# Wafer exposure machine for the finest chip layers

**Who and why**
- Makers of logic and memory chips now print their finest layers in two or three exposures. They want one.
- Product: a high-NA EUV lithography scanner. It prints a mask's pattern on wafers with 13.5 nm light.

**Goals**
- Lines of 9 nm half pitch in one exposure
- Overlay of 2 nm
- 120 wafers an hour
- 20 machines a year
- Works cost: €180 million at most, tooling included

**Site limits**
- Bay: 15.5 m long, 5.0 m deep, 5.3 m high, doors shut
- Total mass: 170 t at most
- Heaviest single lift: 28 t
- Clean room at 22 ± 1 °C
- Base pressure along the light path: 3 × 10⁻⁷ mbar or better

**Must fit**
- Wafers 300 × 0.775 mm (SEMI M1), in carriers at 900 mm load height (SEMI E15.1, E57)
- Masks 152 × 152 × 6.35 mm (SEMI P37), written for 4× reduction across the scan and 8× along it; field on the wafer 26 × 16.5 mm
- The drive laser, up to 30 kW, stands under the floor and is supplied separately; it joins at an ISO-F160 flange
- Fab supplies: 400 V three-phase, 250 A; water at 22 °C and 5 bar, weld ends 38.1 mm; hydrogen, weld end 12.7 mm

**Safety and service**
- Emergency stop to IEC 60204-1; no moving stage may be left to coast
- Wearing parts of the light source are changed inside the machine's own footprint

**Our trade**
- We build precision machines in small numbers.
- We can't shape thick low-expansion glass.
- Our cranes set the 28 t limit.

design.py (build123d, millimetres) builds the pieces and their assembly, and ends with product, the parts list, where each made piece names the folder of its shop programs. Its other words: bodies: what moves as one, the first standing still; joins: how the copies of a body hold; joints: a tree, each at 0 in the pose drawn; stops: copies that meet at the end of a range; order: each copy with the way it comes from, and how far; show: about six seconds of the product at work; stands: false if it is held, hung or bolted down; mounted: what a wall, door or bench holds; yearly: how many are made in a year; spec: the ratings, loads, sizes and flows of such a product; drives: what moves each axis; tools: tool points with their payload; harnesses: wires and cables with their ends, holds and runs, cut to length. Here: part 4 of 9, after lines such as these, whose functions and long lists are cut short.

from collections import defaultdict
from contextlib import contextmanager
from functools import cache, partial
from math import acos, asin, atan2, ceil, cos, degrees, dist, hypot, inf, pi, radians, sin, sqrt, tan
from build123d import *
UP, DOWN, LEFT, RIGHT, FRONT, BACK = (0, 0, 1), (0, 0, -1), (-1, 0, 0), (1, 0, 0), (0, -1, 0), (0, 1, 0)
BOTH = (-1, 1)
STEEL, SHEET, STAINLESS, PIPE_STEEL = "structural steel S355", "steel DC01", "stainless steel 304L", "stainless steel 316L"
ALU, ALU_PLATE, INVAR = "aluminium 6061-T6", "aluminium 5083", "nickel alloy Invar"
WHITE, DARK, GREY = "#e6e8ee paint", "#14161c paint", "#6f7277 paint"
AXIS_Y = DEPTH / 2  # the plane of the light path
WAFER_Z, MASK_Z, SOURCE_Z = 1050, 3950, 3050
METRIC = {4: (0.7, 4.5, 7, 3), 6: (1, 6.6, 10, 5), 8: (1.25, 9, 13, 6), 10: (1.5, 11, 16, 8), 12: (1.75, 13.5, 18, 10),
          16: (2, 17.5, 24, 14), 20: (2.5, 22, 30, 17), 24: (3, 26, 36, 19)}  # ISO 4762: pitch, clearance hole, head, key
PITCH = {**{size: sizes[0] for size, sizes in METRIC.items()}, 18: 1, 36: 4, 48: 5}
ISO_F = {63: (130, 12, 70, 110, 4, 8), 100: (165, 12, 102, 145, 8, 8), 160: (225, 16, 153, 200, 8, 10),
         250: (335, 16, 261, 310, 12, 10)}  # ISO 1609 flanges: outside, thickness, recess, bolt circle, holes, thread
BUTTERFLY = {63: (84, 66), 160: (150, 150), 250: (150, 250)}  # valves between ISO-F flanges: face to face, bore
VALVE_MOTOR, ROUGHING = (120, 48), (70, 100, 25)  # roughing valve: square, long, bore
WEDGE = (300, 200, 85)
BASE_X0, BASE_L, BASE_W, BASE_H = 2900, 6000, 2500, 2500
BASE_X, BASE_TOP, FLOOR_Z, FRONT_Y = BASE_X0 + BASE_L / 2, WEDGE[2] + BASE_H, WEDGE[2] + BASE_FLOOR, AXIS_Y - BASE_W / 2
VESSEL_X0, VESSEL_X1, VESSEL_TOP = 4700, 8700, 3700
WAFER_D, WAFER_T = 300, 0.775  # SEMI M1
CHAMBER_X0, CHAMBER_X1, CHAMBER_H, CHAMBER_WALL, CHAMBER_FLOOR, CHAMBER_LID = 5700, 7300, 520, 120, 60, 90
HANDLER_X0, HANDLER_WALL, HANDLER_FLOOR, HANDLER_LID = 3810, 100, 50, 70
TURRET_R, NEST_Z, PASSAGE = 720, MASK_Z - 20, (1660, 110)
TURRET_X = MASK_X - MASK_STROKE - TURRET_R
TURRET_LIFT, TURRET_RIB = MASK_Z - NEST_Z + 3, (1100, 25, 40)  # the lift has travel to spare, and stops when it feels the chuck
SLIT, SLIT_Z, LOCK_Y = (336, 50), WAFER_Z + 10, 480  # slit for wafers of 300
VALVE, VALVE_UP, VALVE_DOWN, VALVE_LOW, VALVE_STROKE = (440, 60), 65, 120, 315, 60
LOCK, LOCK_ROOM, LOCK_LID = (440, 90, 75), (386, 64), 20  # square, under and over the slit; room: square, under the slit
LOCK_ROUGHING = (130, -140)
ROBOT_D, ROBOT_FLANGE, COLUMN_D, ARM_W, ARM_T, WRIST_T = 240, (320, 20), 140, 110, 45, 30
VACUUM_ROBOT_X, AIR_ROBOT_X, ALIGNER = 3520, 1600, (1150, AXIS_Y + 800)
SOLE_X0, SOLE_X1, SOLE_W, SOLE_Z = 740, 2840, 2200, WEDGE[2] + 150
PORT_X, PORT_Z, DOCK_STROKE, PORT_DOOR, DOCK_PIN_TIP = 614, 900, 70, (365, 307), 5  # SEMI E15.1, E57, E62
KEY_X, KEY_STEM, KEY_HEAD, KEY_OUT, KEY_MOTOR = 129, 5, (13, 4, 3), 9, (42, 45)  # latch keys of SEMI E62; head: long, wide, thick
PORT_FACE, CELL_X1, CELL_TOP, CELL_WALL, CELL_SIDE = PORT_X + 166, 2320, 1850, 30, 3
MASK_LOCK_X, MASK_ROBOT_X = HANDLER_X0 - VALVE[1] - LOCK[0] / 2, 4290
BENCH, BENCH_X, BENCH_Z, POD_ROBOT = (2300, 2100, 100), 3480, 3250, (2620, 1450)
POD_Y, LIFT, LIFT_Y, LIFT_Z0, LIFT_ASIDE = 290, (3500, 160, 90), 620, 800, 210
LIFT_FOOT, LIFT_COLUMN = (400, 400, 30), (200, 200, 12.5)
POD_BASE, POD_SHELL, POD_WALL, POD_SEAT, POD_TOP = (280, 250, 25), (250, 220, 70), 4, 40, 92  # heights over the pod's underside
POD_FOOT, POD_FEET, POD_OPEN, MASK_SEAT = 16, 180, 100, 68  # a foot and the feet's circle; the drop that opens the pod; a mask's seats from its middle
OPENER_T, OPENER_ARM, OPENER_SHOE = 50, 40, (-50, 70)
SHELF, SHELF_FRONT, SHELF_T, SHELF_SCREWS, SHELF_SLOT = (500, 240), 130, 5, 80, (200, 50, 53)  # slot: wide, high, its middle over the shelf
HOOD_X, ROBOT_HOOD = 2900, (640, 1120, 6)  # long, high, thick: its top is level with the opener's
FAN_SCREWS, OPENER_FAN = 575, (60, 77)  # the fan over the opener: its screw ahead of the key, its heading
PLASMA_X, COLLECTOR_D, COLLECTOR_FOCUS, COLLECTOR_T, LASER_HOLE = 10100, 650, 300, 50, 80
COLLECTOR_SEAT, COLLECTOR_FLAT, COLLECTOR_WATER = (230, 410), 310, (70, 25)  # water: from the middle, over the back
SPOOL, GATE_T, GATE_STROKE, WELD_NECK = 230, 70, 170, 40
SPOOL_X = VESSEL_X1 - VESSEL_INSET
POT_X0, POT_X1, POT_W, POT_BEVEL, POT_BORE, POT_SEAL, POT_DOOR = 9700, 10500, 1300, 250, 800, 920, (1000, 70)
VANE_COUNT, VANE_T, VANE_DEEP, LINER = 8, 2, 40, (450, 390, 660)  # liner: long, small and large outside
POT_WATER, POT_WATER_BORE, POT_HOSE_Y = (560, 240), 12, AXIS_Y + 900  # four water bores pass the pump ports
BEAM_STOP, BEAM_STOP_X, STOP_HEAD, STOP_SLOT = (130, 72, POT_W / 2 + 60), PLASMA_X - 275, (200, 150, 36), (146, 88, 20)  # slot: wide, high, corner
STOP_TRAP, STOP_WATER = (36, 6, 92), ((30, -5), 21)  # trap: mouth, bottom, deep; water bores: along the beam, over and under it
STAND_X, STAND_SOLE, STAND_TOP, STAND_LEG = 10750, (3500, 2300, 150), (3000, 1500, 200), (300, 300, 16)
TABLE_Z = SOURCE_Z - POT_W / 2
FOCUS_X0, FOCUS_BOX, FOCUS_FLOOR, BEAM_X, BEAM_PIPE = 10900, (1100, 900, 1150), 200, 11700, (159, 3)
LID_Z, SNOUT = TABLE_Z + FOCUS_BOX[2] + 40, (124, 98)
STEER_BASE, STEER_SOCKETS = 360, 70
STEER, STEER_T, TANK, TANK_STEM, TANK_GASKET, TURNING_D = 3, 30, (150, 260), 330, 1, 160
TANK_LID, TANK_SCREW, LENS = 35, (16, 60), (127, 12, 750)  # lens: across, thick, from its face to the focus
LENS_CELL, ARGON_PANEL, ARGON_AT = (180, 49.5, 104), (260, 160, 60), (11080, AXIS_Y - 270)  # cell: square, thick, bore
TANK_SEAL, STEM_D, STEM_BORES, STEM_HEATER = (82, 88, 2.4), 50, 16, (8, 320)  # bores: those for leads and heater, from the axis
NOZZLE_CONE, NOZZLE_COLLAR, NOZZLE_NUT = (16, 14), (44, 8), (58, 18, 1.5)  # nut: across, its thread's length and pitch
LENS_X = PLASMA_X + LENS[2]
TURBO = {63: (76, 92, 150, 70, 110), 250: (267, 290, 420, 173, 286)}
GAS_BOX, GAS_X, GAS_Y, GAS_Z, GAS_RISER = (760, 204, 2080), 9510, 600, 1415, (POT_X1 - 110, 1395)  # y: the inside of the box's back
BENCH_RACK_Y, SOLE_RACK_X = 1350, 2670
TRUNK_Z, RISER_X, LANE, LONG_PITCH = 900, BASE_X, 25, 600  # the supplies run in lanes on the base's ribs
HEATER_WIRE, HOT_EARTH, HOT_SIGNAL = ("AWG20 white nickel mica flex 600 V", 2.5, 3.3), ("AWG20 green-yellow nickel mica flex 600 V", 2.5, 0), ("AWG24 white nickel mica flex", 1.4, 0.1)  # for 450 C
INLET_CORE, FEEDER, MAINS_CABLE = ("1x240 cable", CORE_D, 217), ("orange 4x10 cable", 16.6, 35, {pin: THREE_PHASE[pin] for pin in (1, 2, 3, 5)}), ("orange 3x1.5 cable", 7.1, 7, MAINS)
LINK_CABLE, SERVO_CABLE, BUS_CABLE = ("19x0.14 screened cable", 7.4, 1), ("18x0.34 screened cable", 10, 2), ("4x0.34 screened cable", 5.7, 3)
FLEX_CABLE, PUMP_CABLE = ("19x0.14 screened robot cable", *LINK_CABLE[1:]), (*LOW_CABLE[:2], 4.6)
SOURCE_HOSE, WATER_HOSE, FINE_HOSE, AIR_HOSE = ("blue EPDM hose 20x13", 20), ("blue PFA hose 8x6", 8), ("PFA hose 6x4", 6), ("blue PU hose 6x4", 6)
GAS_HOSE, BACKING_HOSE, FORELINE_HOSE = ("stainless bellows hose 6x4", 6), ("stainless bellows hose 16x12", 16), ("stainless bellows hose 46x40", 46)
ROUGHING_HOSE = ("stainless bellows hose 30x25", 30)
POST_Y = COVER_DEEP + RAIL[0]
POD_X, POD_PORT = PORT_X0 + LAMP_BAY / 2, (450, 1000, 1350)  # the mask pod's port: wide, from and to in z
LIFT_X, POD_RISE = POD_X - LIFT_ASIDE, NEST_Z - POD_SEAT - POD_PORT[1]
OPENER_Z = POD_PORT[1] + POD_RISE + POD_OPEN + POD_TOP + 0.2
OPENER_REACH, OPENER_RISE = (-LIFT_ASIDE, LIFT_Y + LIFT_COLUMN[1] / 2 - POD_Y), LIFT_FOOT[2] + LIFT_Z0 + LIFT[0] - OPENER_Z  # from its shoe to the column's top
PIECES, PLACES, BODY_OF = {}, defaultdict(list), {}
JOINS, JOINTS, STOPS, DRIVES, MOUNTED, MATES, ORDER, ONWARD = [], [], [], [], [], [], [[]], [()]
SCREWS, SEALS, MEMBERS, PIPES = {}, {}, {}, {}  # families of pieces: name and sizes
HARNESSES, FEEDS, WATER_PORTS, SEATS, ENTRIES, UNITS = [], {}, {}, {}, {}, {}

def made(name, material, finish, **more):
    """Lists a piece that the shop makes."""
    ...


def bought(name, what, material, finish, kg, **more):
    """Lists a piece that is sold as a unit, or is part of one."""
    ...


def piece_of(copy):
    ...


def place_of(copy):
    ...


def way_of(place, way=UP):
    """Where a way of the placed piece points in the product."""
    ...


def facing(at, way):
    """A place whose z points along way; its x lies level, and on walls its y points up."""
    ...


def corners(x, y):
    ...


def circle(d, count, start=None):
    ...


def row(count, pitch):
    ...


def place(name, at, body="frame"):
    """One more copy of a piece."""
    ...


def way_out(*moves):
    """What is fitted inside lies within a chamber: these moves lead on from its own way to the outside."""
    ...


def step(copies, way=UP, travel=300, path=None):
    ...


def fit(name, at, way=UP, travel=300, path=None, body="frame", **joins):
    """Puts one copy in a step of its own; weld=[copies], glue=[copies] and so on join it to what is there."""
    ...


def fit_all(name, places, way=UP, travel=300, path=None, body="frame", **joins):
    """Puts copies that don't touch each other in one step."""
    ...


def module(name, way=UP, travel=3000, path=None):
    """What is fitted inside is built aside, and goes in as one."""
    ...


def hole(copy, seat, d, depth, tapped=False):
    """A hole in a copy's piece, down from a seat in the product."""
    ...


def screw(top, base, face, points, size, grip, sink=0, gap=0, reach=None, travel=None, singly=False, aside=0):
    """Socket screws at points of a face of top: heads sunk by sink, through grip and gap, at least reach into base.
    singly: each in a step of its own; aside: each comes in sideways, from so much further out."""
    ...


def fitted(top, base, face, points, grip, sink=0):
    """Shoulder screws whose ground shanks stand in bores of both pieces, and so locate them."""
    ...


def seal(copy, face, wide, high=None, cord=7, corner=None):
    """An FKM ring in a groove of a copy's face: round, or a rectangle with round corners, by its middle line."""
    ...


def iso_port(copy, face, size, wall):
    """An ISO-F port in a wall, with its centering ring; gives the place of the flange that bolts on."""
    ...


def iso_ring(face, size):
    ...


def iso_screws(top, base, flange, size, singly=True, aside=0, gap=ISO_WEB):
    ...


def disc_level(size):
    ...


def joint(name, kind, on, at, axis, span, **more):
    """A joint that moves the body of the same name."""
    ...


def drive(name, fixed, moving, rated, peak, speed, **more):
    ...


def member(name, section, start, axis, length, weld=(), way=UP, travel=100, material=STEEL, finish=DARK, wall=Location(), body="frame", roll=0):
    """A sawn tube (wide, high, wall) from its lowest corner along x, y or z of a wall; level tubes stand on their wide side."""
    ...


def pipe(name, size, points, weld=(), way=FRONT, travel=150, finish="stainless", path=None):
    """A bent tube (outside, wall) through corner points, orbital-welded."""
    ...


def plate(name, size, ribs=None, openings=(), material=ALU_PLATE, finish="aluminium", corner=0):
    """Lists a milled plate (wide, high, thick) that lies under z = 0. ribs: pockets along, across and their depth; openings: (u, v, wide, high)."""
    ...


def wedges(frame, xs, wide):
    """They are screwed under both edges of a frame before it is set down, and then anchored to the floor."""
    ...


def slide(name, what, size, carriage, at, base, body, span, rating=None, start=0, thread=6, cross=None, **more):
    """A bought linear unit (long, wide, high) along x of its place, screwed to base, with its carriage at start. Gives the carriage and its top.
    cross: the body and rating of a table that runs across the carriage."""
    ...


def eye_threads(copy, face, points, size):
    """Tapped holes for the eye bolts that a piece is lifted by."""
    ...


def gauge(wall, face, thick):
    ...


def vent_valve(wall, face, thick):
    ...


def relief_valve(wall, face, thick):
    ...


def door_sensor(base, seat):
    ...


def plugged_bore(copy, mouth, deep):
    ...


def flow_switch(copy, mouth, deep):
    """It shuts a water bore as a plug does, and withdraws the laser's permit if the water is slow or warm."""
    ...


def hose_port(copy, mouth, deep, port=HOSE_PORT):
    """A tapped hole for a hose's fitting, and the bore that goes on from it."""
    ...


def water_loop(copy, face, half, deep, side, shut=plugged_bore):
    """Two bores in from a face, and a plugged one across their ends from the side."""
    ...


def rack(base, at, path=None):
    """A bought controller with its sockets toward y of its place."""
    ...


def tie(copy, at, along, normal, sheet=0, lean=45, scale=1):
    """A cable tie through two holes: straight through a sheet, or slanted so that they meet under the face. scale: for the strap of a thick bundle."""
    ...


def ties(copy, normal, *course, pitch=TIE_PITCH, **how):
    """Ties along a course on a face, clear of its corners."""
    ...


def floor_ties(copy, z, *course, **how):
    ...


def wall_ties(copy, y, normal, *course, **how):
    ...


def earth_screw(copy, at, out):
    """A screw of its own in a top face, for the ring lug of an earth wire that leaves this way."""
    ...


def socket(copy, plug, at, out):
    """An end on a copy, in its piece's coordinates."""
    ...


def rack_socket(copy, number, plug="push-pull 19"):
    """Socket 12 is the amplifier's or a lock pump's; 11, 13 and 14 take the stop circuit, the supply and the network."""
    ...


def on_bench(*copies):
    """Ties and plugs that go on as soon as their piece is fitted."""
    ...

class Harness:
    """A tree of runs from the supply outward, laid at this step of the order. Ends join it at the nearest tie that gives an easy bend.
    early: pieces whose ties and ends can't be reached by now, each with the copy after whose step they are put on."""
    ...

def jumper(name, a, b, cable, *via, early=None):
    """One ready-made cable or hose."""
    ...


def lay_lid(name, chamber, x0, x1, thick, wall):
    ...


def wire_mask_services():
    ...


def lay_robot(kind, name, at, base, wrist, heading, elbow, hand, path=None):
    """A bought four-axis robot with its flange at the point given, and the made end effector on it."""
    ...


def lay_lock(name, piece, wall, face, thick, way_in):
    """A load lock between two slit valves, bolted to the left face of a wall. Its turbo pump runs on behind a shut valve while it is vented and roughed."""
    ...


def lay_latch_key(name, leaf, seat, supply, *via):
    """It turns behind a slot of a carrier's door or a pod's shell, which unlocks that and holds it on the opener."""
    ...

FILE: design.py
def lay_wafer_handler():
    middle, tall = (SOLE_X0 + SOLE_X1) / 2, CELL_TOP - SOLE_Z
    with module("handler sole", LEFT, 2300):
        sole = fit(plate("Handler sole", (SOLE_X1 - SOLE_X0, SOLE_W, SOLE_Z - WEDGE[2]), (4, 4, 90), [], STEEL, GREY, 20), facing((middle, AXIS_Y, WEDGE[2]), DOWN))
        wedges(sole, [middle + u for u in row(2, 1700)], SOLE_W)
    lay_robot("Air", "air robot", (AIR_ROBOT_X, AXIS_Y, SOLE_Z), sole, (0, -250), 90, 1, "Wafer hand")
    # Pre-aligner
    top = Pos(*ALIGNER, SLIT_Z - 125)
    stand = fit(made("Aligner stand", ALU, "aluminium"), top)
    screw(stand, sole, Pos(*ALIGNER, SOLE_Z + 20), [(0, -105), (0, 105)], 10, 20)
    unit = "torque motor 110 x 85 with foot flange, 3 N m, 500 rpm"
    motor = step([place(bought("Aligner motor", unit, "aluminium and steel", "black paint", 2), top), place(bought("Aligner rotor", unit, "steel", "nickel", 1.3), top, "aligner")])
    screw(motor[0], stand, top * Pos(0, 0, 10), [(0, -65), (0, 65)], 6, 10)
    screw(fit(made("Aligner chuck", "PEEK ESD", "black plastic"), top * Pos(0, 0, 85), body="aligner"), motor[1], top * Pos(0, 0, 125), [(-18, 0), (18, 0)], 4, 4, sink=36)
    eye = top * Pos(-WAFER_D / 2, 0)
    screw(fit(bought("Edge sensor", "laser line sensor, fork 60, 24 V", "aluminium", "black anodised", 0.4), eye), stand, eye * Pos(0, 0, 10), [(-20, -28), (-20, 28)], 6, 10)
    joint("aligner", "hinge", "frame", top.position, UP, None)
    drive("aligner", *motor, 3, 9, 720)
    # The clean cell's end walls, and the carrier's port
    door_z, walls = PORT_Z + 166.5, []
    for name, x, way, openings in (("Port wall", PORT_FACE, LEFT, [(0, door_z - SOLE_Z - tall / 2, PORT_DOOR[0] + 4, PORT_DOOR[1] + 4)]),
                                   ("Lock wall", CELL_X1, RIGHT, [(s * LOCK_Y, SLIT_Z - SOLE_Z - tall / 2, SLIT[0] + 20, SLIT[1] + 20) for s in BOTH])):
        walls.append(fit(plate(name, (SOLE_W - 10, tall, CELL_WALL), None, [*openings, *[(v, 90 - tall / 2, 300, 120) for v in row(3, 800)]], ALU), facing((x, AXIS_Y, SOLE_Z + tall / 2), way), BACK, 2400))
        with way_out((200 * way[0], 0, 0)):
            screw(walls[-1], sole, Pos(x - way[0] * CELL_WALL / 2, AXIS_Y, SOLE_Z + 30), [(0, -800), (0, 800)], 10, 30)
    shelf = fit(plate("Port shelf", (440, 470, 60), None, [], ALU, corner=5), Pos(PORT_FACE - 220, AXIS_Y, PORT_Z - 52), LEFT)
    with way_out((0, 0, 1200)):
        screw(walls[0], shelf, facing((PORT_FACE + CELL_WALL, AXIS_Y, PORT_Z - 82), RIGHT), [(-180, 0), (180, 0)], 10, CELL_WALL)
    stage = ("Port slide", "guided air cylinder slide with valve and switches, bore 25, stroke 70", (300, 100, 40), 140)
    car, seat = slide(*stage, Pos(PORT_X - DOCK_STROKE / 2, AXIS_Y, PORT_Z - 52), shelf, "port dock", [0, DOCK_STROKE], (250, 290, 100), -DOCK_STROKE / 2)
    dock = fit(made("Dock plate", ALU, "grey anodised"), seat, body="port dock")
    screw(dock, car, seat * Pos(0, 0, 12), [(-40, 0), (40, 0)], 6, 5, sink=7)
    MATES.append([dock, "load port"])
    car, seat = slide(*stage, Pos(PORT_FACE + 200, AXIS_Y, SOLE_Z), sole, "port pull", [0, DOCK_STROKE], (250, 290, 100), -DOCK_STROKE / 2)
    joint("port drop", "slide", "port pull", (PORT_FACE + 95, AXIS_Y, 780), DOWN, [0, 360], after={"port pull": DOCK_STROKE})
    with module("port opener", path=[(0, 0, 1), (60, 0, 0), (0, 0, 1800)]):
        mast = fit(made("Opener mast", ALU, "aluminium"), seat, body="port pull")
        rider, face = slide("Opener axis", "ball screw axis with servo motor, brake and two bus sockets on its carriage, stroke 360", (560, 100, 50), 120, facing((PORT_FACE + 145, AXIS_Y, 600), LEFT) * Rot(0, 0, -90), mast, "port drop", None, start=-180, thread=10)
        at = facing((PORT_FACE, AXIS_Y, door_z), LEFT)
        arm = fit(made("Door arm", ALU, "aluminium"), at, LEFT, body="port drop")
        screw(arm, rider, face * Pos(0, 0, 20), [(-40, 0), (40, 0)], 8, 20)
        leaf = fit(made("Port door", ALU, "aluminium"), at, LEFT, body="port drop")
        screw(arm, leaf, at * facing((0, -100, -95), DOWN), [(-28, 0), (28, 0)], 8, 20, sink=75 - CELL_WALL)
        for name, s in (("front key", -1), ("rear key", 1)):
            supply = rider, "M8 4", facing(place_of(rider).position + Vector(-37, 50 * s, 20), (0, s, 0))
            lay_latch_key(name, leaf, facing((PORT_FACE + CELL_WALL, AXIS_Y + s * KEY_X, door_z), RIGHT), supply)
    MATES.append([leaf, "port door"])
    drive("port drop", "Opener axis bed-1", rider, 400, 900, 300, brake=True)
    screw(mast, car, seat * Pos(0, 0, 15), [(50, -30), (50, 30)], 6, 15)
    wire_wafer_handler(sole, walls[0])
    across = CELL_X1 - PORT_FACE
    for way in (FRONT, BACK):
        face = facing((PORT_FACE + across / 2, AXIS_Y + way[1] * (SOLE_W / 2 - 2), SOLE_Z + tall / 2), way)
        sheet = fit(made("Cell side", "aluminium 5052-H32", WHITE), face, way, 100)
        for wall, s in zip(walls, (way[1], -way[1])):
            screw(sheet, wall, face, [(s * (across - CELL_WALL) / 2, 0)], 6, CELL_SIDE)
    top = Pos(PORT_FACE + across / 2, AXIS_Y, CELL_TOP + 15)
    roof = fit(plate("Cell roof", (across, SOLE_W, 15), None, [(0, 0, 1115, 515)], ALU, corner=5), top, LEFT, 1700)
    for wall, s in zip(walls, BOTH):
        screw(roof, wall, top, [(s * (across - CELL_WALL) / 2, s * 1075)], 8, 15)
    lay_fan(top, roof, roof)


def wire_lock(n, name, control, number, gauge_number):
    """One bus, with the 24 V, goes from unit to unit under the lock; the pump's motor has a cable of its own."""
    centre = place_of(f"Lock lid-{n}").position - Vector(0, 0, LOCK[2] + LOCK_LID)
    valve_x, low, under = (LOCK[0] + VALVE[1]) / 2, -LOCK[1] - 70, -LOCK[1] - BUTTERFLY[63][0] - TURBO[63][2]
    units = ((f"Slit valve-{2 * n - 1}", -valve_x, (-20, 70), -VALVE_LOW), (f"Vacuum gauge-{gauge_number}", -110, (170, 140), low),
             (f"Butterfly valve 63-{n}", 0, (160, 120), -LOCK[1] - disc_level(63) - VALVE_MOTOR[1] / 2), (f"Vent valve-{n}", 110, (140, 170), low), (f"Slit valve-{2 * n}", valve_x, (70, 25), -VALVE_LOW),
             (f"Roughing valve-{n}", LOCK_ROUGHING[0], [LOCK_ROUGHING[1] + v for v in row(2, 54)], -LOCK[1] - ROUGHING[1]), (f"Turbo pump 63-{n}", 0, (-20, 20), under))
    ends = [rack_socket(control, number), *[(copy, "M8 4", facing(centre + Vector(u, v, w), DOWN)) for copy, u, pair, w in units for v in pair]]
    for k, (a, b) in enumerate(zip(ends[::2], ends[1::2]), 1):
        jumper(f"{name} bus {k}", a, b, BUS_CABLE)
    a, b = rack_socket(control, (9, 12)[number - 1], "M12 power 3"), (f"Turbo pump 63-{n}", "M12 power 3", facing(centre + Vector(-28, 0, under), DOWN))
    jumper(f"{name} pump", a, b, PUMP_CABLE, (a[2] * Pos(0, 0, 130)).position + (b[2].position - a[2].position) / 4)


def outlet(valve):
    return socket(valve, "fitting", (0, 0, ROUGHING[1]), UP)


def drop_hose(name, start, hose, sole=None, out=0):
    """A hose that hangs from a port to the fab's line in the floor, so far out, and through a sole if one lies between."""
    x, y, z = (start[2] * Pos(0, 0, out)).position
    if sole:
        hole(sole, Pos(x, y, SOLE_Z), 80, SOLE_Z - WEDGE[2])
    jumper(name, start, (start[0], "open", Pos(x, y, 0)), hose, *[Vector(x, y, z - 1.5 * out)] * (out > 0))


def valve_socket(name, k=0):
    """One of the two bus sockets on a butterfly valve's motor."""
    size = int(piece_of(UNITS[name]).split()[-1])
    return socket(UNITS[name], "M8 4", (25 + 40 * k - ISO_F[size][0] / 2 - VALVE_MOTOR[0], 0, disc_level(size) + VALVE_MOTOR[1] / 2), UP)

def pipe_locks():
    """Air for the slit valves, nitrogen for the vents and backing for the pumps come up from the fab's floor."""
    x, y = BASE_X0, AXIS_Y
    with Harness("Lock hoses", on_bench("Base floor-1", "Lock bulkhead-1")) as h:
        h.run(tie("Base floor-1", (x, y, FLOOR_Z - 60), UP, LEFT), *ties("Lock bulkhead-1", LEFT, (x, y, FLOOR_Z + 120), (x, y, BASE_TOP - 300)), Vector(x - 25, y, BASE_TOP + 60),
              Vector(x + 80, y, BASE_TOP + 300), tie("Handler bench-1", (MASK_LOCK_X - 330, y, BENCH_Z - BENCH[2]), RIGHT, DOWN))
        for n in (1, 2, 3):
            supply = [("Base floor-1", "open", Pos(x - 30, y + (-1, 1, 0)[n - 1] * 54 + v, 0)) for v in row(3, 18)]
            centre = place_of(f"Lock lid-{n}").position - Vector(0, 0, LOCK[2] + LOCK_LID)
            air = lambda k, s, v: (f"Slit valve-{k}", "fitting", facing(centre + Vector(s * (LOCK[0] + VALVE[1]) / 2, v, -VALVE_LOW), DOWN))
            backing, vent = socket(f"Turbo pump 63-{n}", "fitting", (TURBO[63][3], 0, TURBO[63][4]), RIGHT), socket(f"Vent valve-{n}", "fitting", (0, 22, 12), BACK)
            h.cable(supply[0], air(2 * n, 1, -20), *AIR_HOSE)
            h.branch(centre + Vector(110, 40, -VALVE_LOW - 30), vent)
            h.cable(supply[2], vent, *FINE_HOSE)
            h.branch(centre + Vector(0, -190, -VALVE_LOW - 100), backing, radius=80)
            h.cable(supply[1], backing, *BACKING_HOSE)
            jumper(f"Lock air link {n}", air(2 * n, 1, -70), air(2 * n - 1, -1, -70), AIR_HOSE, centre + Vector(0, -70, -VALVE_LOW - 90))
    for n in (1, 2):
        drop_hose(f"Lock roughing {n}", outlet(f"Roughing valve-{n}"), ROUGHING_HOSE, "Handler sole-1")
    rib, rear = 3990, FRONT_Y + BASE_W
    jumper("Lock roughing 3", start := outlet("Roughing valve-3"), ("Base floor-1", "open", Pos(rib, rear + ROUGHING_HOSE[1] / 2 + 0.5, 0)), ROUGHING_HOSE,
           start[2].position + Vector(60, 200, -620), tie("Handler bench-1", (rib - 100, AXIS_Y + 800, BENCH_Z - BENCH[2]), BACK, DOWN), tie("Base deck-1", (rib, rear, BASE_TOP - 40), DOWN, BACK),
           *wall_ties("Base rear-1", rear, BACK, (rib, 1820), (rib, 620), pitch=LONG_PITCH))


def wire_wafer_handler(sole, wall):
    control = rack(sole, Pos(SOLE_RACK_X, AXIS_Y, SOLE_Z) * Rot(0, 0, 90), [(0, 0, 20), (0, -1300, 0)])
    wire_lock(1, "Load lock", control, 2, 2)
    wire_lock(2, "Unload lock", control, 1, 3)
    pipe_locks()
    sill = SOLE_Z + 60
    with Harness("Wafer handler") as h:
        trunk = floor_ties(sole, SOLE_Z, (2150, AXIS_Y), (2000, AXIS_Y), (1750, AXIS_Y + 300), (1300, AXIS_Y + 300), (1100, AXIS_Y + 110), (950, AXIS_Y + 110))
        h.run(*trunk, Vector(PORT_FACE + 10, AXIS_Y + 110, sill), Vector(PORT_FACE - 45, AXIS_Y + 130, sill + 80), *ties(wall, LEFT, (PORT_FACE, AXIS_Y + 270, 600), (PORT_FACE, AXIS_Y + 270, 720)))
        h.branch(*wall_ties("Aligner stand-1", ALIGNER[1] - 80, FRONT, (ALIGNER[0], SOLE_Z + 250), (ALIGNER[0], SOLE_Z + 550)))
        for number, end, cable in ((3, socket("Aligner motor-1", "M12 8", (0, -55, 45), FRONT), LINK_CABLE), (4, socket("Edge sensor-1", "M8 4", (-20, -18, 50), FRONT), BUS_CABLE),
                                   (5, socket("Air robot case-1", "M23 19", (ROBOT_D / 2, 0, 80), RIGHT), SERVO_CABLE),
                                   *[(5 + n, socket(f"Port slide bed-{n}", "M8 4", at, out), BUS_CABLE) for n, at, out in ((1, (0, 50, 10), BACK), (2, (150, 30, 10), RIGHT))]):
            h.run(rack_socket(control, number), Vector(CELL_X1 - 15, AXIS_Y, sill + 20), trunk[0])
            h.cable(rack_socket(control, number), end, *cable)
        h.run(rack_socket(control, 8), Vector(CELL_X1 - 15, AXIS_Y, sill + 20), trunk[0])
        h.cable(rack_socket(control, 8), socket("Opener axis bed-1", "M12 8", (120, -50, 12), FRONT), *FLEX_CABLE)
    jumper("Pod lift", rack_socket(control, 10), socket("Pod lift bed-1", "M23 19", (60 - LIFT[0] / 2, -LIFT[1] / 2, 22), FRONT), SERVO_CABLE,
           *floor_ties(sole, SOLE_Z, (2460, AXIS_Y - 260), (2460, AXIS_Y - 860)), tie("Lift column-1", (LIFT_X + LIFT_COLUMN[0] / 2, LIFT_Y + LIFT_COLUMN[1] / 2, 550), UP, RIGHT, 13))
    air = lambda n, u, v, out: socket(f"Port slide bed-{n}", "fitting", (u, v, 10), out)
    early = on_bench(sole, "Port slide bed-2")
    jumper("Port air", (sole, "open", Pos(SOLE_X0 - 40, AXIS_Y - 90, 0)), air(2, -40, -50, FRONT), AIR_HOSE, Vector(SOLE_X0 - 30, AXIS_Y - 100, SOLE_Z + 10), Vector(PORT_FACE + 15, AXIS_Y - 110, sill),
           early=early)
    jumper("Dock air", air(2, 60, -50, FRONT), air(1, 0, -50, FRONT), AIR_HOSE, tie(sole, (950, AXIS_Y - 135, SOLE_Z), LEFT, UP), Vector(PORT_FACE + 10, AXIS_Y - 125, sill + 10),
           Vector(PORT_FACE - 45, AXIS_Y - 140, sill + 90), *ties(wall, LEFT, (PORT_FACE, AXIS_Y - 270, 600), (PORT_FACE, AXIS_Y - 270, 720)), early=early)


def lay_fan(top, *seats):
    """It is screwed to one seat at each end."""
    fan = fit(bought("Fan filter unit", "fan filter unit 1175 x 575, U15, 230 V 150 W, with a socket for the next", "aluminium", "aluminium", 26), top, travel=100)
    for seat, s in zip(seats, BOTH):
        screw(fan, seat, top * Pos(0, 0, 10), [(s * FAN_SCREWS, 0)], 6, 10, reach=ROBOT_HOOD[2])
    return fan


def lay_mask_handler():
    floor, middle = VESSEL_TOP + HANDLER_FLOOR, (HANDLER_X0 + CHAMBER_X0) / 2
    # The bench on the base frame
    top, tall = Pos(BENCH_X, AXIS_Y, BENCH_Z), BENCH_Z - BENCH[2] - BASE_TOP
    trestles = []
    for x in (BASE_X0 + 130, VESSEL_X0 - 200):
        trestles.append(fit(plate("Bench trestle", (BENCH[1], tall, 100), None, [(v, 0, 560, tall - 160) for v in row(3, 680)]), facing((x, AXIS_Y, BASE_TOP + tall / 2), RIGHT)))
        with way_out((-200, 0, 0), (0, 0, 1200)):
            screw(trestles[-1], "Base deck-1", Pos(x - 50, AXIS_Y, BASE_TOP + 80), [(0, -850), (0, 850)], 20, 80)
    bench = fit(plate("Handler bench", BENCH, None, [(MASK_LOCK_X - BENCH_X + 150, 0, 900, 900)], corner=30), top)
    for trestle in trestles:
        screw(bench, trestle, Pos(place_of(trestle).position.X - 50, AXIS_Y, BENCH_Z), [(0, -1000), (0, 1000)], 20, 80, sink=20)
    # The vacuum side: two-arm turret, robot and lock
    seal("Mask chamber-1", facing((CHAMBER_X0, AXIS_Y, NEST_Z), LEFT), PASSAGE[0] + 400, PASSAGE[1] + 90, 10)
    chamber = fit(made("Handler chamber", STAINLESS, "stainless"), Pos(middle, AXIS_Y, VESSEL_TOP), path=[(-20, 0, 0), (0, 0, 700)])
    with way_out((0, 0, 500)):
        screw(chamber, "Mask chamber-1", facing((CHAMBER_X0 - HANDLER_WALL, AXIS_Y, NEST_Z), LEFT), corners(PASSAGE[0] / 2 + 100, 45), 20, HANDLER_WALL, reach=20)
    for s in BOTH:
        with way_out((0, 100 * s, 0)):
            screw(chamber, "Vessel roof-1", Pos(VESSEL_X0 + 450, AXIS_Y + s * (BASE_W / 2 - 28), VESSEL_TOP + 40), [(0, 0)], 16, 40)
    unit, at = "vacuum torque motor 40 N m with force-sensing lift actuator, stroke 25", Pos(TURRET_X, AXIS_Y, floor)
    parts = step([place(bought(f"Turret {part}", unit, "stainless steel", "stainless", kg), at, body) for part, kg, body in (("case", 12, "frame"), ("ram", 3, "turret lift"), ("rotor", 3, "turret turn"))], travel=600)
    screw(parts[0], chamber, at * Pos(0, 0, 15), [(0, -125), (0, 125)], 10, 15)
    seat = Pos(TURRET_X, AXIS_Y, NEST_Z - 27)
    arm = fit(made("Turret arm", ALU, "aluminium"), seat, path=[(0, 0, 5), (-640, 0, 0), (0, 0, 500)], body="turret turn")
    screw(arm, parts[2], seat * Pos(0, 0, 15), [(-35, 0), (35, 0)], 6, 8, sink=7)
    fit(mask(), Pos(TURRET_X + TURRET_R, AXIS_Y, NEST_Z), travel=500, body="turret turn", rests=[arm])
    MATES.append([arm, "mask nest 152", [TURRET_X - TURRET_R, AXIS_Y, NEST_Z], UP])
    joint("turret lift", "slide", "frame", at.position, UP, [0, TURRET_LIFT])
    joint("turret turn", "hinge", "turret lift", seat.position, UP, [0, 180])
    drive("turret lift", *parts[:2], 500, 900, 50, brake=True)
    drive("turret turn", *parts[1:], 40, 100, 90)
    wire_mask_services()
    lay_lid("Mask chamber lid", "Mask chamber-1", CHAMBER_X0, CHAMBER_X1, CHAMBER_LID, CHAMBER_WALL)
    lay_lock("mask lock", "Mask lock", chamber, facing((HANDLER_X0, AXIS_Y, NEST_Z), LEFT), HANDLER_WALL, [(0, 0, 500)])
    hole(chamber, Pos(MASK_ROBOT_X, AXIS_Y, floor), ROBOT_D + 2, HANDLER_FLOOR)
    seal(chamber, Pos(MASK_ROBOT_X, AXIS_Y, floor), ROBOT_D + 18, cord=5)
    lay_robot("Mask", "mask robot", (MASK_ROBOT_X, AXIS_Y, floor), chamber, (0, 230), -90, 1, "Mask hand")
    lay_lid("Handler chamber lid", chamber, HANDLER_X0, CHAMBER_X0, HANDLER_LID, HANDLER_WALL)
    # The clean side: the robot under its fan
    lay_robot("Pod", "pod robot", (*POD_ROBOT, BENCH_Z), bench, (0, 420), -90, 1, "Mask hand")
    control = rack(bench, Pos(MASK_LOCK_X, BENCH_RACK_Y, BENCH_Z))
    lane = BENCH_RACK_Y + 340
    jumper("Pod robot", rack_socket(control, 6), socket("Pod robot case-1", "M23 19", (ROBOT_D / 2, 0, 80), RIGHT), SERVO_CABLE, *floor_ties(bench, BENCH_Z, (3300, lane), (3150, lane)))
    jumper("Mask robot", rack_socket(control, 5), socket("Mask robot case-1", "M23 19", (0, -ROBOT_D / 2, -290), FRONT), SERVO_CABLE, *floor_ties(bench, BENCH_Z, (3760, lane), (4080, lane)))
    wire_lock(3, "Mask lock", control, 2, 4)
    hood = fit(made("Robot hood", "aluminium 5052-H32", WHITE), Pos(HOOD_X, AXIS_Y, BENCH_Z), LEFT, 1500)
    for s in BOTH:
        screw(hood, bench, facing((HOOD_X, AXIS_Y + s * (BENCH[1] / 2 + ROBOT_HOOD[2]), BENCH_Z - 50), (0, s, 0)), [(-220, 0), (220, 0)], 6, ROBOT_HOOD[2])
    lay_fan(Pos(HOOD_X, AXIS_Y, BENCH_Z + ROBOT_HOOD[1]) * Rot(0, 0, 90), hood, hood)


def mask():
    return bought("Mask", "EUV mask 152 x 152 x 6.35", "quartz glass", "chrome", 0.32, prop=True)


def lay_pod_lift():
    """The pod rides up against the opener, whose key takes its shell. The lift drops back, and the robot's hand passes through the shelf under the mask."""
    half, at, level = LIFT_COLUMN[0] / 2, Pos(POD_X, POD_Y, POD_PORT[1]), POD_PORT[1] + 130
    foot = fit(plate("Lift foot", LIFT_FOOT, None, [], STEEL, GREY, 20), Pos(LIFT_X, LIFT_Y + half, LIFT_FOOT[2]))
    MOUNTED.append(foot)
    column = member("Lift column", LIFT_COLUMN, (LIFT_X - half, LIFT_Y, LIFT_FOOT[2]), "z", LIFT_Z0 + LIFT[0], [foot], finish=GREY)
    shoe = Pos(POD_X, POD_Y, OPENER_Z)
    opener = fit(made("Pod opener", STEEL, GREY), shoe * Rot(0, 0, degrees(atan2(*OPENER_REACH[::-1]))) * Rot(90, 0, 0), weld=[column])
    car, face = slide("Pod lift", "toothed belt axis with servo motor, brake and a bus socket at its top, stroke 3000", LIFT, 240, facing((LIFT_X, LIFT_Y, LIFT_Z0 + LIFT[0] / 2), FRONT) * Rot(0, 0, 90),
                      column, "pod lift", [0, POD_RISE + POD_OPEN], (800, 1600, 500), level - LIFT_Z0 - LIFT[0] / 2, 16, brake=True)
    shelf = fit(made("Pod shelf", "aluminium 5052-H32", "black anodised"), at, FRONT, body="pod lift")
    screw(shelf, car, face * Pos(0, 0, SHELF_T), [(-SHELF_SCREWS, 0), (SHELF_SCREWS, 0)], 8, SHELF_T)
    arm = place_of(opener) * Pos(OPENER_SHOE[1] + 3 * OPENER_ARM, OPENER_RISE + OPENER_ARM / 2, OPENER_T / 2)
    lay_latch_key("pod key", opener, shoe * Pos(0, 0, CELL_WALL), socket("Pod lift bed-1", "M8 4", (LIFT[0] / 2 - 20, -LIFT[1] / 2, 22), FRONT),
                  tie(opener, arm.position, way_of(arm, LEFT), way_of(arm)), shoe.position + Vector(70, -40, 150))
    # Filtered air falls on the open pod, and on the mask's whole way to the robot's hood
    nose = (place_of(opener) * Pos(-OPENER_FAN[0], OPENER_RISE + OPENER_ARM)).position
    fan = lay_fan(Pos(nose) * Rot(0, 0, OPENER_FAN[1]) * Pos(FAN_SCREWS, 0), opener, "Robot hood-1")
    jumper("Opener fan", socket("Fan filter unit-1", "M12 power 3", (-560, 100, 60), LEFT), socket(fan, "M12 power 3", (560, -100, 60), RIGHT), MAINS_CABLE)
    unit = "mask pod, SEMI E152: base and shell"
    base = fit(bought("Mask pod", unit, "PC ESD", "black plastic", 1.8, prop=True), at, body="pod lift", rests=[shelf])
    fit(mask(), at * Pos(0, 0, POD_SEAT), body="pod lift", rests=[base])
    fit(bought("Pod shell", unit, "PC ESD", "black plastic", 0.6, prop=True), at, body="pod shell")
    joint("pod shell", "slide", "pod lift", (at * Pos(0, 0, POD_BASE[2])).position, UP, [0, POD_OPEN], lifts_off=True, comes_out=True)  # it hangs on the key while the lift drops


def through_water(copy, middle, way, long):
    """A water bore right through, tapped for a hose's fitting at each end."""
    mouths = [facing(Vector(middle) + Vector(way) * s * long / 2, Vector(way) * s) for s in BOTH]
    hole(copy, mouths[0], POT_WATER_BORE, long - 10)
    for mouth in mouths:
        hole(copy, mouth, 16, 20, tapped=True)
    return [(copy, "fitting", mouth) for mouth in mouths]


def lay_beam_stop(pot):
    """A copper arm with a blackened cone traps the laser light that passes the droplets, and shades the intermediate focus from the plasma's debris.
    Its water passes the cone four times. It pulls out to the front."""
    face, (_, high, reach), (wide, _, head), ((first, second), level) = facing((BEAM_STOP_X, AXIS_Y - POT_W / 2, SOURCE_Z), FRONT), BEAM_STOP, STOP_HEAD, STOP_WATER
    seal(pot, face, STOP_SLOT[0] + 14, STOP_SLOT[1] + 14, 5, STOP_SLOT[2] + 7)
    stop, outer, deep = fit(made("Beam stop", "copper OFHC", "copper"), face, FRONT, reach + 20), face * Pos(0, 0, head), head + reach - 14
    screw(stop, pot, outer, corners(wide / 2 - 14, STOP_HEAD[1] / 2 - 14), 10, head - 6, sink=6)
    WATER_PORTS[stop] = [hose_port(stop, outer * Pos(u, -level), deep, (16, 9)) for u in (first, second)]
    for u, shut in ((first, flow_switch), (second, plugged_bore)):
        shut(stop, outer * Pos(u, level), deep)
        with way_out((600, 0, 0)):
            plugged_bore(stop, face * facing((u + 0.5, high / 2, 18 - reach), BACK), high / 2 + level + 2)
    plugged_bore(stop, face * facing((-wide / 2, level + 0.5, 12), LEFT), wide / 2 + first + 2)
    WATER_PORTS[pot] = [through_water(pot, (PLASMA_X, AXIS_Y + v, SOURCE_Z + w), RIGHT, POT_X1 - POT_X0) for v, w in corners(*POT_WATER)]


def pipe_source():
    """20 l/min from the fab's floor pass the beam stop and the vessel's four bores in turn, and take 20 kW at 14 K rise. Part of the hydrogen enters by the collector's hole."""
    (cold, warm), (low_front, high_front, low_rear, high_rear) = WATER_PORTS["Beam stop-1"], WATER_PORTS["Source vessel-1"]
    supply, drain = (("Source sole-1", "open", Pos(x, y, 0)) for x, y in ((cold[2].position.X, AXIS_Y - STAND_TOP[1] / 2 - 40), (POT_X0 - 60, POT_HOSE_Y)))
    for _, _, foot in (supply, drain):
        hole("Source sole-1", foot * Pos(0, 0, WEDGE[2] + STAND_SOLE[2]), 80, STAND_SOLE[2])
    edge = lambda end, s: tie("Source table-1", (end[2].position.X, AXIS_Y + s * STAND_TOP[1] / 2, TABLE_Z - STAND_TOP[2] / 2), UP, (0, s, 0))
    jumper("Source water 1", supply, cold, SOURCE_HOSE, edge(supply, -1), (cold[2] * Pos(0, -150, 140)).position)
    jumper("Source water 2", warm, high_front[0], SOURCE_HOSE, warm[2].position + Vector(-150, -170, 70), high_front[0][2].position + Vector(-190, -110, -50))
    for n, a, b in ((3, high_front[1], low_front[1]), (5, low_rear[1], high_rear[1])):
        jumper(f"Source water {n}", a, b, SOURCE_HOSE)
    jumper("Source water 4", low_front[0], low_rear[0], SOURCE_HOSE, tie("Source table-1", (POT_X0 - 280, AXIS_Y, TABLE_Z), BACK, UP), early=on_bench("Source table-1"))
    jumper("Source water 6", high_rear[0], drain, SOURCE_HOSE, high_rear[0][2].position + Vector(-180, 150, -280), edge(drain, 1))
    tap = hose_port("Source vessel-1", facing((POT_X1, AXIS_Y - POT_W / 2 + 60, SOURCE_Z - 300), RIGHT), POT_X1 - GAS_RISER[0])  # it meets the bore of the hydrogen inlet
    inlet = ("Laser snout-1", "fitting", facing((LENS_X - 70, AXIS_Y - SNOUT[0] / 2, SOURCE_Z), FRONT))
    hole(inlet[0], inlet[2], 8, 16, tapped=True)
    jumper("Collector hydrogen", tap, inlet, GAS_HOSE, tie("Focus housing-1", (FOCUS_X0, AXIS_Y - 330, SOURCE_Z - 200), (0, 1, 1), LEFT))


def lay_tank_screws(lid, tank):
    """They grow with the tank at 260 C, and so keep their preload. Argon at 250 bar and the seal ask 170 kN of their 240."""
    size, long = SCREWS["Tank screw"] = TANK_SCREW
    thread = {"male": True, "d": size, "pitch": PITCH[size], "from": [0, 0, -size], "to": [0, 0, -long]}
    seats = [place_of(lid) * Pos(u, v, TANK_LID) for u, v in circle(118, 4)]
    for seat in seats:
        hole(lid, seat, METRIC[size][1], TANK_LID)
        hole(tank, seat * Pos(0, 0, -TANK_LID), size, long - TANK_LID + 2 * PITCH[size], tapped=True)
    name = bought("Tank screw", "socket screw of TZM molybdenum, M16 by 60, yield 700 MPa", "molybdenum", "stainless", 0.185, threads=[thread])
    fit_all(name, seats, travel=long + 5, body=BODY_OF[tank])


def lay_band_heater(pot, at):
    what = "band heater 150 x 180, 230 V 1500 W, with thermocouple and cut-out"
    heater = fit(bought("Tin heater", what, "stainless steel", "stainless", 1.8), at, way_of(at), body=BODY_OF[pot], clamp=[pot])
    screw(heater, heater, at * facing((-TANK[0] / 2 - 14, -11, 90), FRONT), [(0, 0)], 6, 9, gap=4, reach=7)


def lay_stem(tank):
    """A cartridge makes up the 450 W that the stem loses to the hydrogen. A union nut draws the nozzle into its lapped cone without turning it."""
    seat, moving = place_of(tank), dict(body=BODY_OF[tank])
    tip = seat * Pos(0, 0, -TANK_STEM) * Rot(180, 0, 0)
    hole(tank, tip, 6, TANK_STEM + 30)
    for way, d in ((RIGHT, 5), (BACK, STEM_HEATER[0])):  # the leads of piezo and cartridge are potted in these
        hole(tank, Pos(Vector(way) * STEM_BORES) * tip, d, TANK_STEM + 10)
        hole(tank, seat * facing(Vector(way) * 110 + Vector(0, 0, 10), way), d + 1, 100)
    what = "cartridge heater 8 x 320, 230 V 750 W, with thermocouple at its tip and cut-out"
    cartridge = fit(bought("Stem heater", what, "stainless steel", "stainless", 0.09), seat * Pos(0, STEM_BORES, 2 - TANK_STEM), DOWN, TANK_STEM, **moving, press=[tank])
    unit, (_, long, pitch) = "piezo capillary nozzle, 50 kHz, with sealing cone and union nut", NOZZLE_NUT
    nozzle = fit(bought("Droplet nozzle", unit, "molybdenum", "stainless", 0.28), tip, DOWN, 40, **moving)
    fit(bought("Nozzle nut", unit, "molybdenum", "stainless", 0.3, threads=[{"male": False, "d": STEM_D, "pitch": pitch, "from": [0, 0, 0], "to": [0, 0, -long]}]), tip, DOWN, 90, **moving)
    for name, start, way, circuits in (("Nozzle", socket(nozzle, "lead", (STEM_BORES, 0, 0.5), DOWN), RIGHT, [("piezo", "+-", HOT_SIGNAL)]),
                                       ("Stem heater", socket(cartridge, "lead", (0, 0, STEM_HEATER[1]), UP), BACK, [("stem", "LN", HEATER_WIRE), ("stem sensor", "+-", HOT_SIGNAL)])):
        with Harness(name) as h:
            end = socket(tank, "weld", Vector(way) * 108 + Vector(0, 0, 10), -Vector(way))
            h.run(start, (seat * Pos(0, 0, 10)).position + Vector(way) * STEM_BORES, end)
            for circuit in circuits:
                h.wires(start, end, *circuit)


def cold_socket(plug, side):
    return socket("Steering stage 0-1", plug, (side * STEER_SOCKETS, STEER_BASE / 2, STEER_T / 2), BACK)


def wire_tank(tank):
    """No plug sits on the hot tank: leads for 450 C go from its rim to two couplers in the steering stage's base, which the vessel's water keeps cold."""
    ledge, near = STEER_BASE / 2 - 20, lambda *spot: (place_of(tank) * Pos(*spot)).position
    earth = earth_screw(tank, near(-32, 92, 20), BACK)
    for name, way, side, plug, via, circuits in (("Nozzle", RIGHT, 1, "M12 4", [(150, 50), (135, 125)], [("piezo", "+-", HOT_SIGNAL)]),
                                                 ("Stem heater", BACK, -1, "M12 power 5", [(-25, ledge - 5)], [("stem", "LN", HEATER_WIRE), ("stem sensor", "+-", HOT_SIGNAL)])):
        with Harness(f"{name} leads", on_bench(tank)) as h:
            ends = socket(tank, "weld", Vector(way) * 110 + Vector(0, 0, 16), way), socket("Steering stage 0-1", plug, (side * STEER_SOCKETS, ledge, STEER_T), UP)
            h.run(ends[0], *[near(u, v, 12) for u, v in via], ends[1])
            for circuit in circuits:
                h.wires(*ends, *circuit)
            if name == "Stem heater":
                h.run(earth, ends[1])
                h.wires(earth, ends[1], "", ["PE"], HOT_EARTH)

def lay_source():
    along = lambda x: facing((x, AXIS_Y, SOURCE_Z), RIGHT)
    level = WEDGE[2] + STAND_SOLE[2]
    with module("source stand", travel=500):
        sole = fit(plate("Source sole", STAND_SOLE, (6, 4, 60), [(BEAM_X - STAND_X, 0, 420, 420)], STEEL, GREY, 40), facing((STAND_X, AXIS_Y, WEDGE[2]), DOWN))
        legs = [member("Source leg", STAND_LEG, (STAND_X + u - STAND_LEG[0] / 2, AXIS_Y + s * 560 - STAND_LEG[1] / 2, level), "z", TABLE_Z - STAND_TOP[2] - level, [sole], finish=GREY)
                for s in BOTH for u in row(2, 2600)]
        table = fit(plate("Source table", STAND_TOP, None, [(PLASMA_X - STAND_X, 0, 420, 420), (BEAM_X - STAND_X, 0, 420, 420)], STEEL, GREY, 40), Pos(STAND_X, AXIS_Y, TABLE_Z), weld=legs)
        wedges(sole, [STAND_X + u for u in row(2, 2600)], STAND_SOLE[1])
    eye_threads(table, place_of(table), corners(STAND_TOP[0] / 2 - 100, STAND_TOP[1] / 2 - 100), 48)
    # The gate toward the scanner
    flange, spool = along(SPOOL_X), UNITS["focus flange"]
    face, unit = iso_ring(flange * Pos(0, 0, SPOOL), 160), "vacuum gate valve ISO-F160 with air cylinder"
    valve = step([place(bought("Source gate valve", unit, "stainless steel 304", "stainless", 17), face), place(bought("Source gate", unit, "stainless steel 304", "stainless", 1.5), face, "source gate")], RIGHT)
    iso_screws(spool, valve[0], flange * Pos(0, 0, SPOOL) * Rot(180, 0, 0), 160)
    joint("source gate", "slide", "frame", (face * Pos(0, GATE_STROKE, GATE_T / 2)).position, DOWN, [0, GATE_STROKE])
    drive("source gate", *valve, 800, 1000, 100)
    flange = iso_ring(face * Pos(0, 0, GATE_T), 160)
    with module("source vessel", path=[(100, 0, 0), (0, 0, 1500)]):
        pot = fit(made("Source vessel", ALU_PLATE, "aluminium"), along(POT_X0))
        mouth = facing((POT_X0, AXIS_Y, SOURCE_Z), LEFT)
        lay_beam_stop(pot)
        with module("debris trap", LEFT, 300):
            liner = fit(made("Vane cone", PIPE_STEEL, "stainless"), mouth)
            fit_all(made("Vane", PIPE_STEEL, "stainless"), [mouth * Rot(0, 0, 360 * k / VANE_COUNT) for k in range(VANE_COUNT)], RIGHT, 700, weld=[liner])
        screw(liner, pot, mouth * Pos(0, 0, 12), circle(POT_BORE + 36, 3), 8, 12)
        seal(pot, mouth, POT_SEAL)
        cone = fit(made("Source cone", ALU_PLATE, "aluminium"), flange, LEFT, 800)
        screw(cone, pot, mouth * Pos(0, 0, 40), circle(POT_DOOR[0] - 36, 6, 0), 16, 40)
    screw(table, pot, facing((PLASMA_X, AXIS_Y, TABLE_Z - STAND_TOP[2]), DOWN), corners(320, 320), 24, 80, sink=STAND_TOP[2] - 80)
    iso_screws(cone, valve[0], flange, 160)
    eye_threads(pot, Pos(PLASMA_X, AXIS_Y, SOURCE_Z + POT_W / 2), [(-300, 120), (300, -120)], 36)
    seal(pot, along(POT_X1), POT_SEAL)
    with module("collector door", path=[(400, 0, 0), (0, 0, 1300)]):
        door = fit(made("Collector door", ALU_PLATE, "aluminium"), along(POT_X1))
        back = facing((PLASMA_X + COLLECTOR_FOCUS + COLLECTOR_T, AXIS_Y, SOURCE_Z), LEFT)
        seal(door, back, ROBOT_D + 18, cord=5)  # screws and water reach the collector between two seals
        seal(door, back, COLLECTOR_SEAT[1] - 30)
        collector, ring, wall = fit(made("Collector", ALU, "chrome"), back, LEFT), sum(COLLECTOR_SEAT) / 2, POT_X1 + POT_DOOR[1] - back.position.X
        screw(door, collector, along(POT_X1 + POT_DOOR[1]), circle(ring, 3, 0), 16, 45, sink=wall - 45)
        apart, over = COLLECTOR_WATER
        WATER_PORTS[collector] = [hose_port(collector, back * facing((sqrt(ring ** 2 / 4 - apart ** 2), s * apart, 0), DOWN), over) for s in BOTH]
        for s, (_, _, mouth) in zip(BOTH, WATER_PORTS[collector]):
            hole(door, mouth * Pos(0, 0, wall), 40, wall)
            plugged_bore(collector, back * facing((COLLECTOR_FLAT, s * apart, over), RIGHT), COLLECTOR_FLAT + apart + 6)
        plugged_bore(collector, back * facing((-apart, COLLECTOR_FLAT, over + 1), BACK), COLLECTOR_FLAT + apart + 8)
    screw(door, pot, along(POT_X1 + POT_DOOR[1]), circle(POT_DOOR[0] - 36, 6, 0), 16, 45, sink=POT_DOOR[1] - 45)
    eye_threads(door, Pos(POT_X1 + POT_DOOR[1] / 2, AXIS_Y, SOURCE_Z + POT_DOOR[0] / 2), [(0, 0)], 20)
    # Tin: generator on its steering stage above the plasma, catcher below
    top, unit = Pos(PLASMA_X, AXIS_Y, SOURCE_Z + POT_W / 2), "bellows-sealed xy manipulator with two servo motors and two sockets with terminals in its base, bore 70, travel 6"
    hole(pot, top, 70, POT_W / 2)
    seal(pot, top, 110, cord=5)
    bodies = ("frame", "droplet x", "droplet y")
    tiers = step([place(bought(f"Steering stage {k}", unit, "stainless steel", "stainless", 9), top * Pos(0, 0, k * STEER_T) * Rot(0, 0, -90 * (k > 1)), body) for k, body in enumerate(bodies)])
    screw(tiers[0], pot, top * Pos(0, 0, STEER_T), [(-160, -160), (160, 160)], 10, STEER_T)
    for k, way in enumerate((RIGHT, BACK)):
        joint(bodies[k + 1], "slide", bodies[k], (top * Pos(0, 0, (k + 1) * STEER_T)).position, way, [-STEER, STEER])
        drive(bodies[k + 1], tiers[k], tiers[k + 1], 2000, 3000, 1)
    seat, moving = top * Pos(0, 0, 3 * STEER_T + TANK_GASKET), dict(body=bodies[2])
    gasket = bought("Tank gasket", "flat gasket 80 x 88 x 1, polyimide", "polyimide", "#8a5a1c plastic", 0.0015)
    fit(gasket, seat * Pos(0, 0, -TANK_GASKET), **moving)  # seals the vacuum, and keeps the hot tank off the stage
    with module("droplet generator", travel=500):
        tank = fit(made("Tin tank", "molybdenum", "stainless"), seat, **moving)
        lay_band_heater(tank, seat * Pos(0, 0, 50))
        what = "metal C-ring 88 x 3, Inconel 718, for inside pressure to 700 bar and 650 C"
        fit(bought("Tank seal", what, "nickel alloy 625", "stainless", 0.006), seat * Pos(0, 0, TANK[1]), **moving)  # shut in its groove; the lid bears on the tank
        lay_tank_screws(fit(made("Tin tank lid", "molybdenum", "stainless"), seat * Pos(0, 0, TANK[1]), **moving), tank)
        lay_stem(tank)
    screw(tank, tiers[2], seat * Pos(0, 0, 20), circle(196, 4), 8, 20, gap=TANK_GASKET)
    wire_tank(tank)
    with way_out((0, 0, -600)):
        flange = iso_port(pot, facing((PLASMA_X, AXIS_Y, TABLE_Z), DOWN), 160, POT_W / 2)
        iso_screws(fit(made("Tin catcher", PIPE_STEEL, "stainless"), flange, DOWN), pot, flange, 160, singly=False)
    lay_band_heater("Tin catcher-1", flange * Pos(0, 0, 230))  # the caught tin stays molten, and lies level
    for s in BOTH:  # droplet cameras, square to each other
        way = Vector(0, s, 1).normalized()
        flange = iso_port(pot, facing(Vector(PLASMA_X, AXIS_Y, SOURCE_Z) + way * (POT_W - POT_BEVEL) / sqrt(2), way), 63, POT_W / 2)
        iso_screws(fit(bought("Droplet camera", "droplet camera with telescope and ISO-F63 viewport, 24 V", "stainless steel and glass", "stainless", 4), flange, way), pot, flange, 63)
    gauge(pot, facing((PLASMA_X + 280, AXIS_Y + 120, SOURCE_Z + POT_W / 2), UP), (POT_W - POT_BORE) / 2 + 30)
    UNITS["source vent"] = vent_valve(pot, facing((PLASMA_X - 280, AXIS_Y - 120, SOURCE_Z + POT_W / 2), UP), (POT_W - POT_BORE) / 2 + 30)
    UNITS["source relief"] = relief_valve(pot, facing((PLASMA_X + 300, AXIS_Y + POT_W / 2, SOURCE_Z - 150), BACK), (POT_W - POT_BORE) / 2 + 50)
    # The drive laser's way: up from the floor, over the turning mirror, through the focusing lens
    flange = along(POT_X1 + POT_DOOR[1])
    hole(door, flange, SNOUT[1], POT_DOOR[1])
    seal(door, flange, 110, cord=5)
    iso_screws(fit(made("Laser snout", PIPE_STEEL, "stainless"), flange, RIGHT), door, flange * Rot(0, 0, 22.5), 100, gap=0)
    seat, (side, thick, _), (_, grip, _, pcd, count, size) = along(LENS_X), LENS_CELL, ISO_F[100]
    seal("Laser snout-1", seat, 110, cord=5)  # the air presses the lens onto this ring; the cell's shoulder holds it, and takes its heat through an indium foil
    fit(bought("Focusing lens", "ZnSe lens 127 x 12, f 750, coated for 10.6 um, with indium foil on its rim", "glass", "#e8a020 clear", 0.8), seat, RIGHT)
    cell = fit(made("Lens cell", ALU, "aluminium"), seat, RIGHT)
    screw("Laser snout-1", cell, seat * facing((0, 0, -grip), DOWN), circle(pcd, count // 2), size, grip, singly=True)
    water_loop(cell, Pos(LENS_X + thick / 2, AXIS_Y, SOURCE_Z + side / 2) * Rot(0, 0, 90), 72, side - 18, side / 2, shut=flow_switch)
    at = Pos(FOCUS_X0 + FOCUS_BOX[0] / 2, AXIS_Y, TABLE_Z)
    box = fit(made("Focus housing", ALU_PLATE, "aluminium"), at, path=[(60, 0, 0), (0, 0, 1000)])
    hole(box, facing((FOCUS_X0, AXIS_Y, SOURCE_Z), LEFT), SNOUT[0] + 2, 80)
    fitted(box, table, at * Pos(0, 0, FOCUS_FLOOR), [(-400, -300), (400, 300)], 40, sink=FOCUS_FLOOR - 40)
    eye_threads(box, at * Pos(0, 0, FOCUS_BOX[2]), [(0, s * (FOCUS_BOX[1] / 2 - 40)) for s in BOTH], 24)
    top = at * Pos(0, 0, FOCUS_BOX[2] + 40)
    with module("turning mirror", travel=800):
        lid = fit(plate("Focus lid", (*FOCUS_BOX[:2], 40), None, [], corner=40), top)
        mirror, over = fit(made("Turning mirror", "copper OFHC", "copper"), Pos(BEAM_X, AXIS_Y, SOURCE_Z), DOWN), Pos(BEAM_X, AXIS_Y, top.position.Z)
        fitted(lid, mirror, over, circle(110, 2, 0), 40)
        water_loop(mirror, over * Pos(0, 0, -40) * Rot(0, 0, 90), 45, TABLE_Z + FOCUS_BOX[2] - SOURCE_Z - 30, TURNING_D / 2)
        for _, _, mouth in WATER_PORTS[mirror]:
            hole(lid, mouth * Pos(0, 0, 40), 40, 40)
    eye_threads(lid, top, [(0, -350), (0, 350)], 16)
    fitted(lid, box, top, corners(FOCUS_BOX[0] / 2 - 40, FOCUS_BOX[1] / 2 - 40)[::3], 40)
    seat = top * Pos(40 - FOCUS_BOX[0] / 2, 60)
    hole(box, seat * Pos(0, 0, -40), 30, POST_Y - 42)
    UNITS["focus lid"] = door_sensor(lid, seat)
    # A stop or an open door takes the current off both valves: the argon is shut off, the tank vented, and the jet ends
    what = "argon panel 400 bar: supply valve shut and vent valve open without current, regulator 0 to 250 bar, gauge with transmitter, relief valve 280 bar, fieldbus, 24 V 20 W"
    argon = fit(bought("Argon panel", what, PIPE_STEEL, "stainless", 11), Pos(*ARGON_AT, LID_Z))
    screw(argon, lid, place_of(argon) * Pos(0, 0, 8), corners(100, ARGON_PANEL[1] / 2 - 14)[1:3], 6, 8, reach=8)
    under = facing((BEAM_X, AXIS_Y, TABLE_Z), DOWN)
    hole(box, under, ISO_F[160][2], FOCUS_FLOOR)
    with module("beam pipe", path=[(0, 0, -210), (900, 0, 0)]):
        head = fit(made("Weld flange 160", PIPE_STEEL, "stainless"), under)
        tube = pipe("Beam pipe", BEAM_PIPE, [(BEAM_X, AXIS_Y, TABLE_Z - 40), (BEAM_X, AXIS_Y, 540)], [head], DOWN)
        MATES.append([fit("Weld flange 160", Pos(BEAM_X, AXIS_Y, 500), DOWN, weld=[tube]), "ISO-F160 flange"])
    screw(head, box, under * Pos(0, 0, ISO_F[160][1]), circle(ISO_F[160][3], 8)[::2], 10, ISO_F[160][1], travel=300, singly=True)
    for u, v in circle(ISO_F[160][3], 8)[1::2]:
        hole(head, under * Pos(u, v, ISO_F[160][1]), METRIC[10][1], ISO_F[160][1])


CASES, TRAYS, OPEN_CASES = {}, {}, []
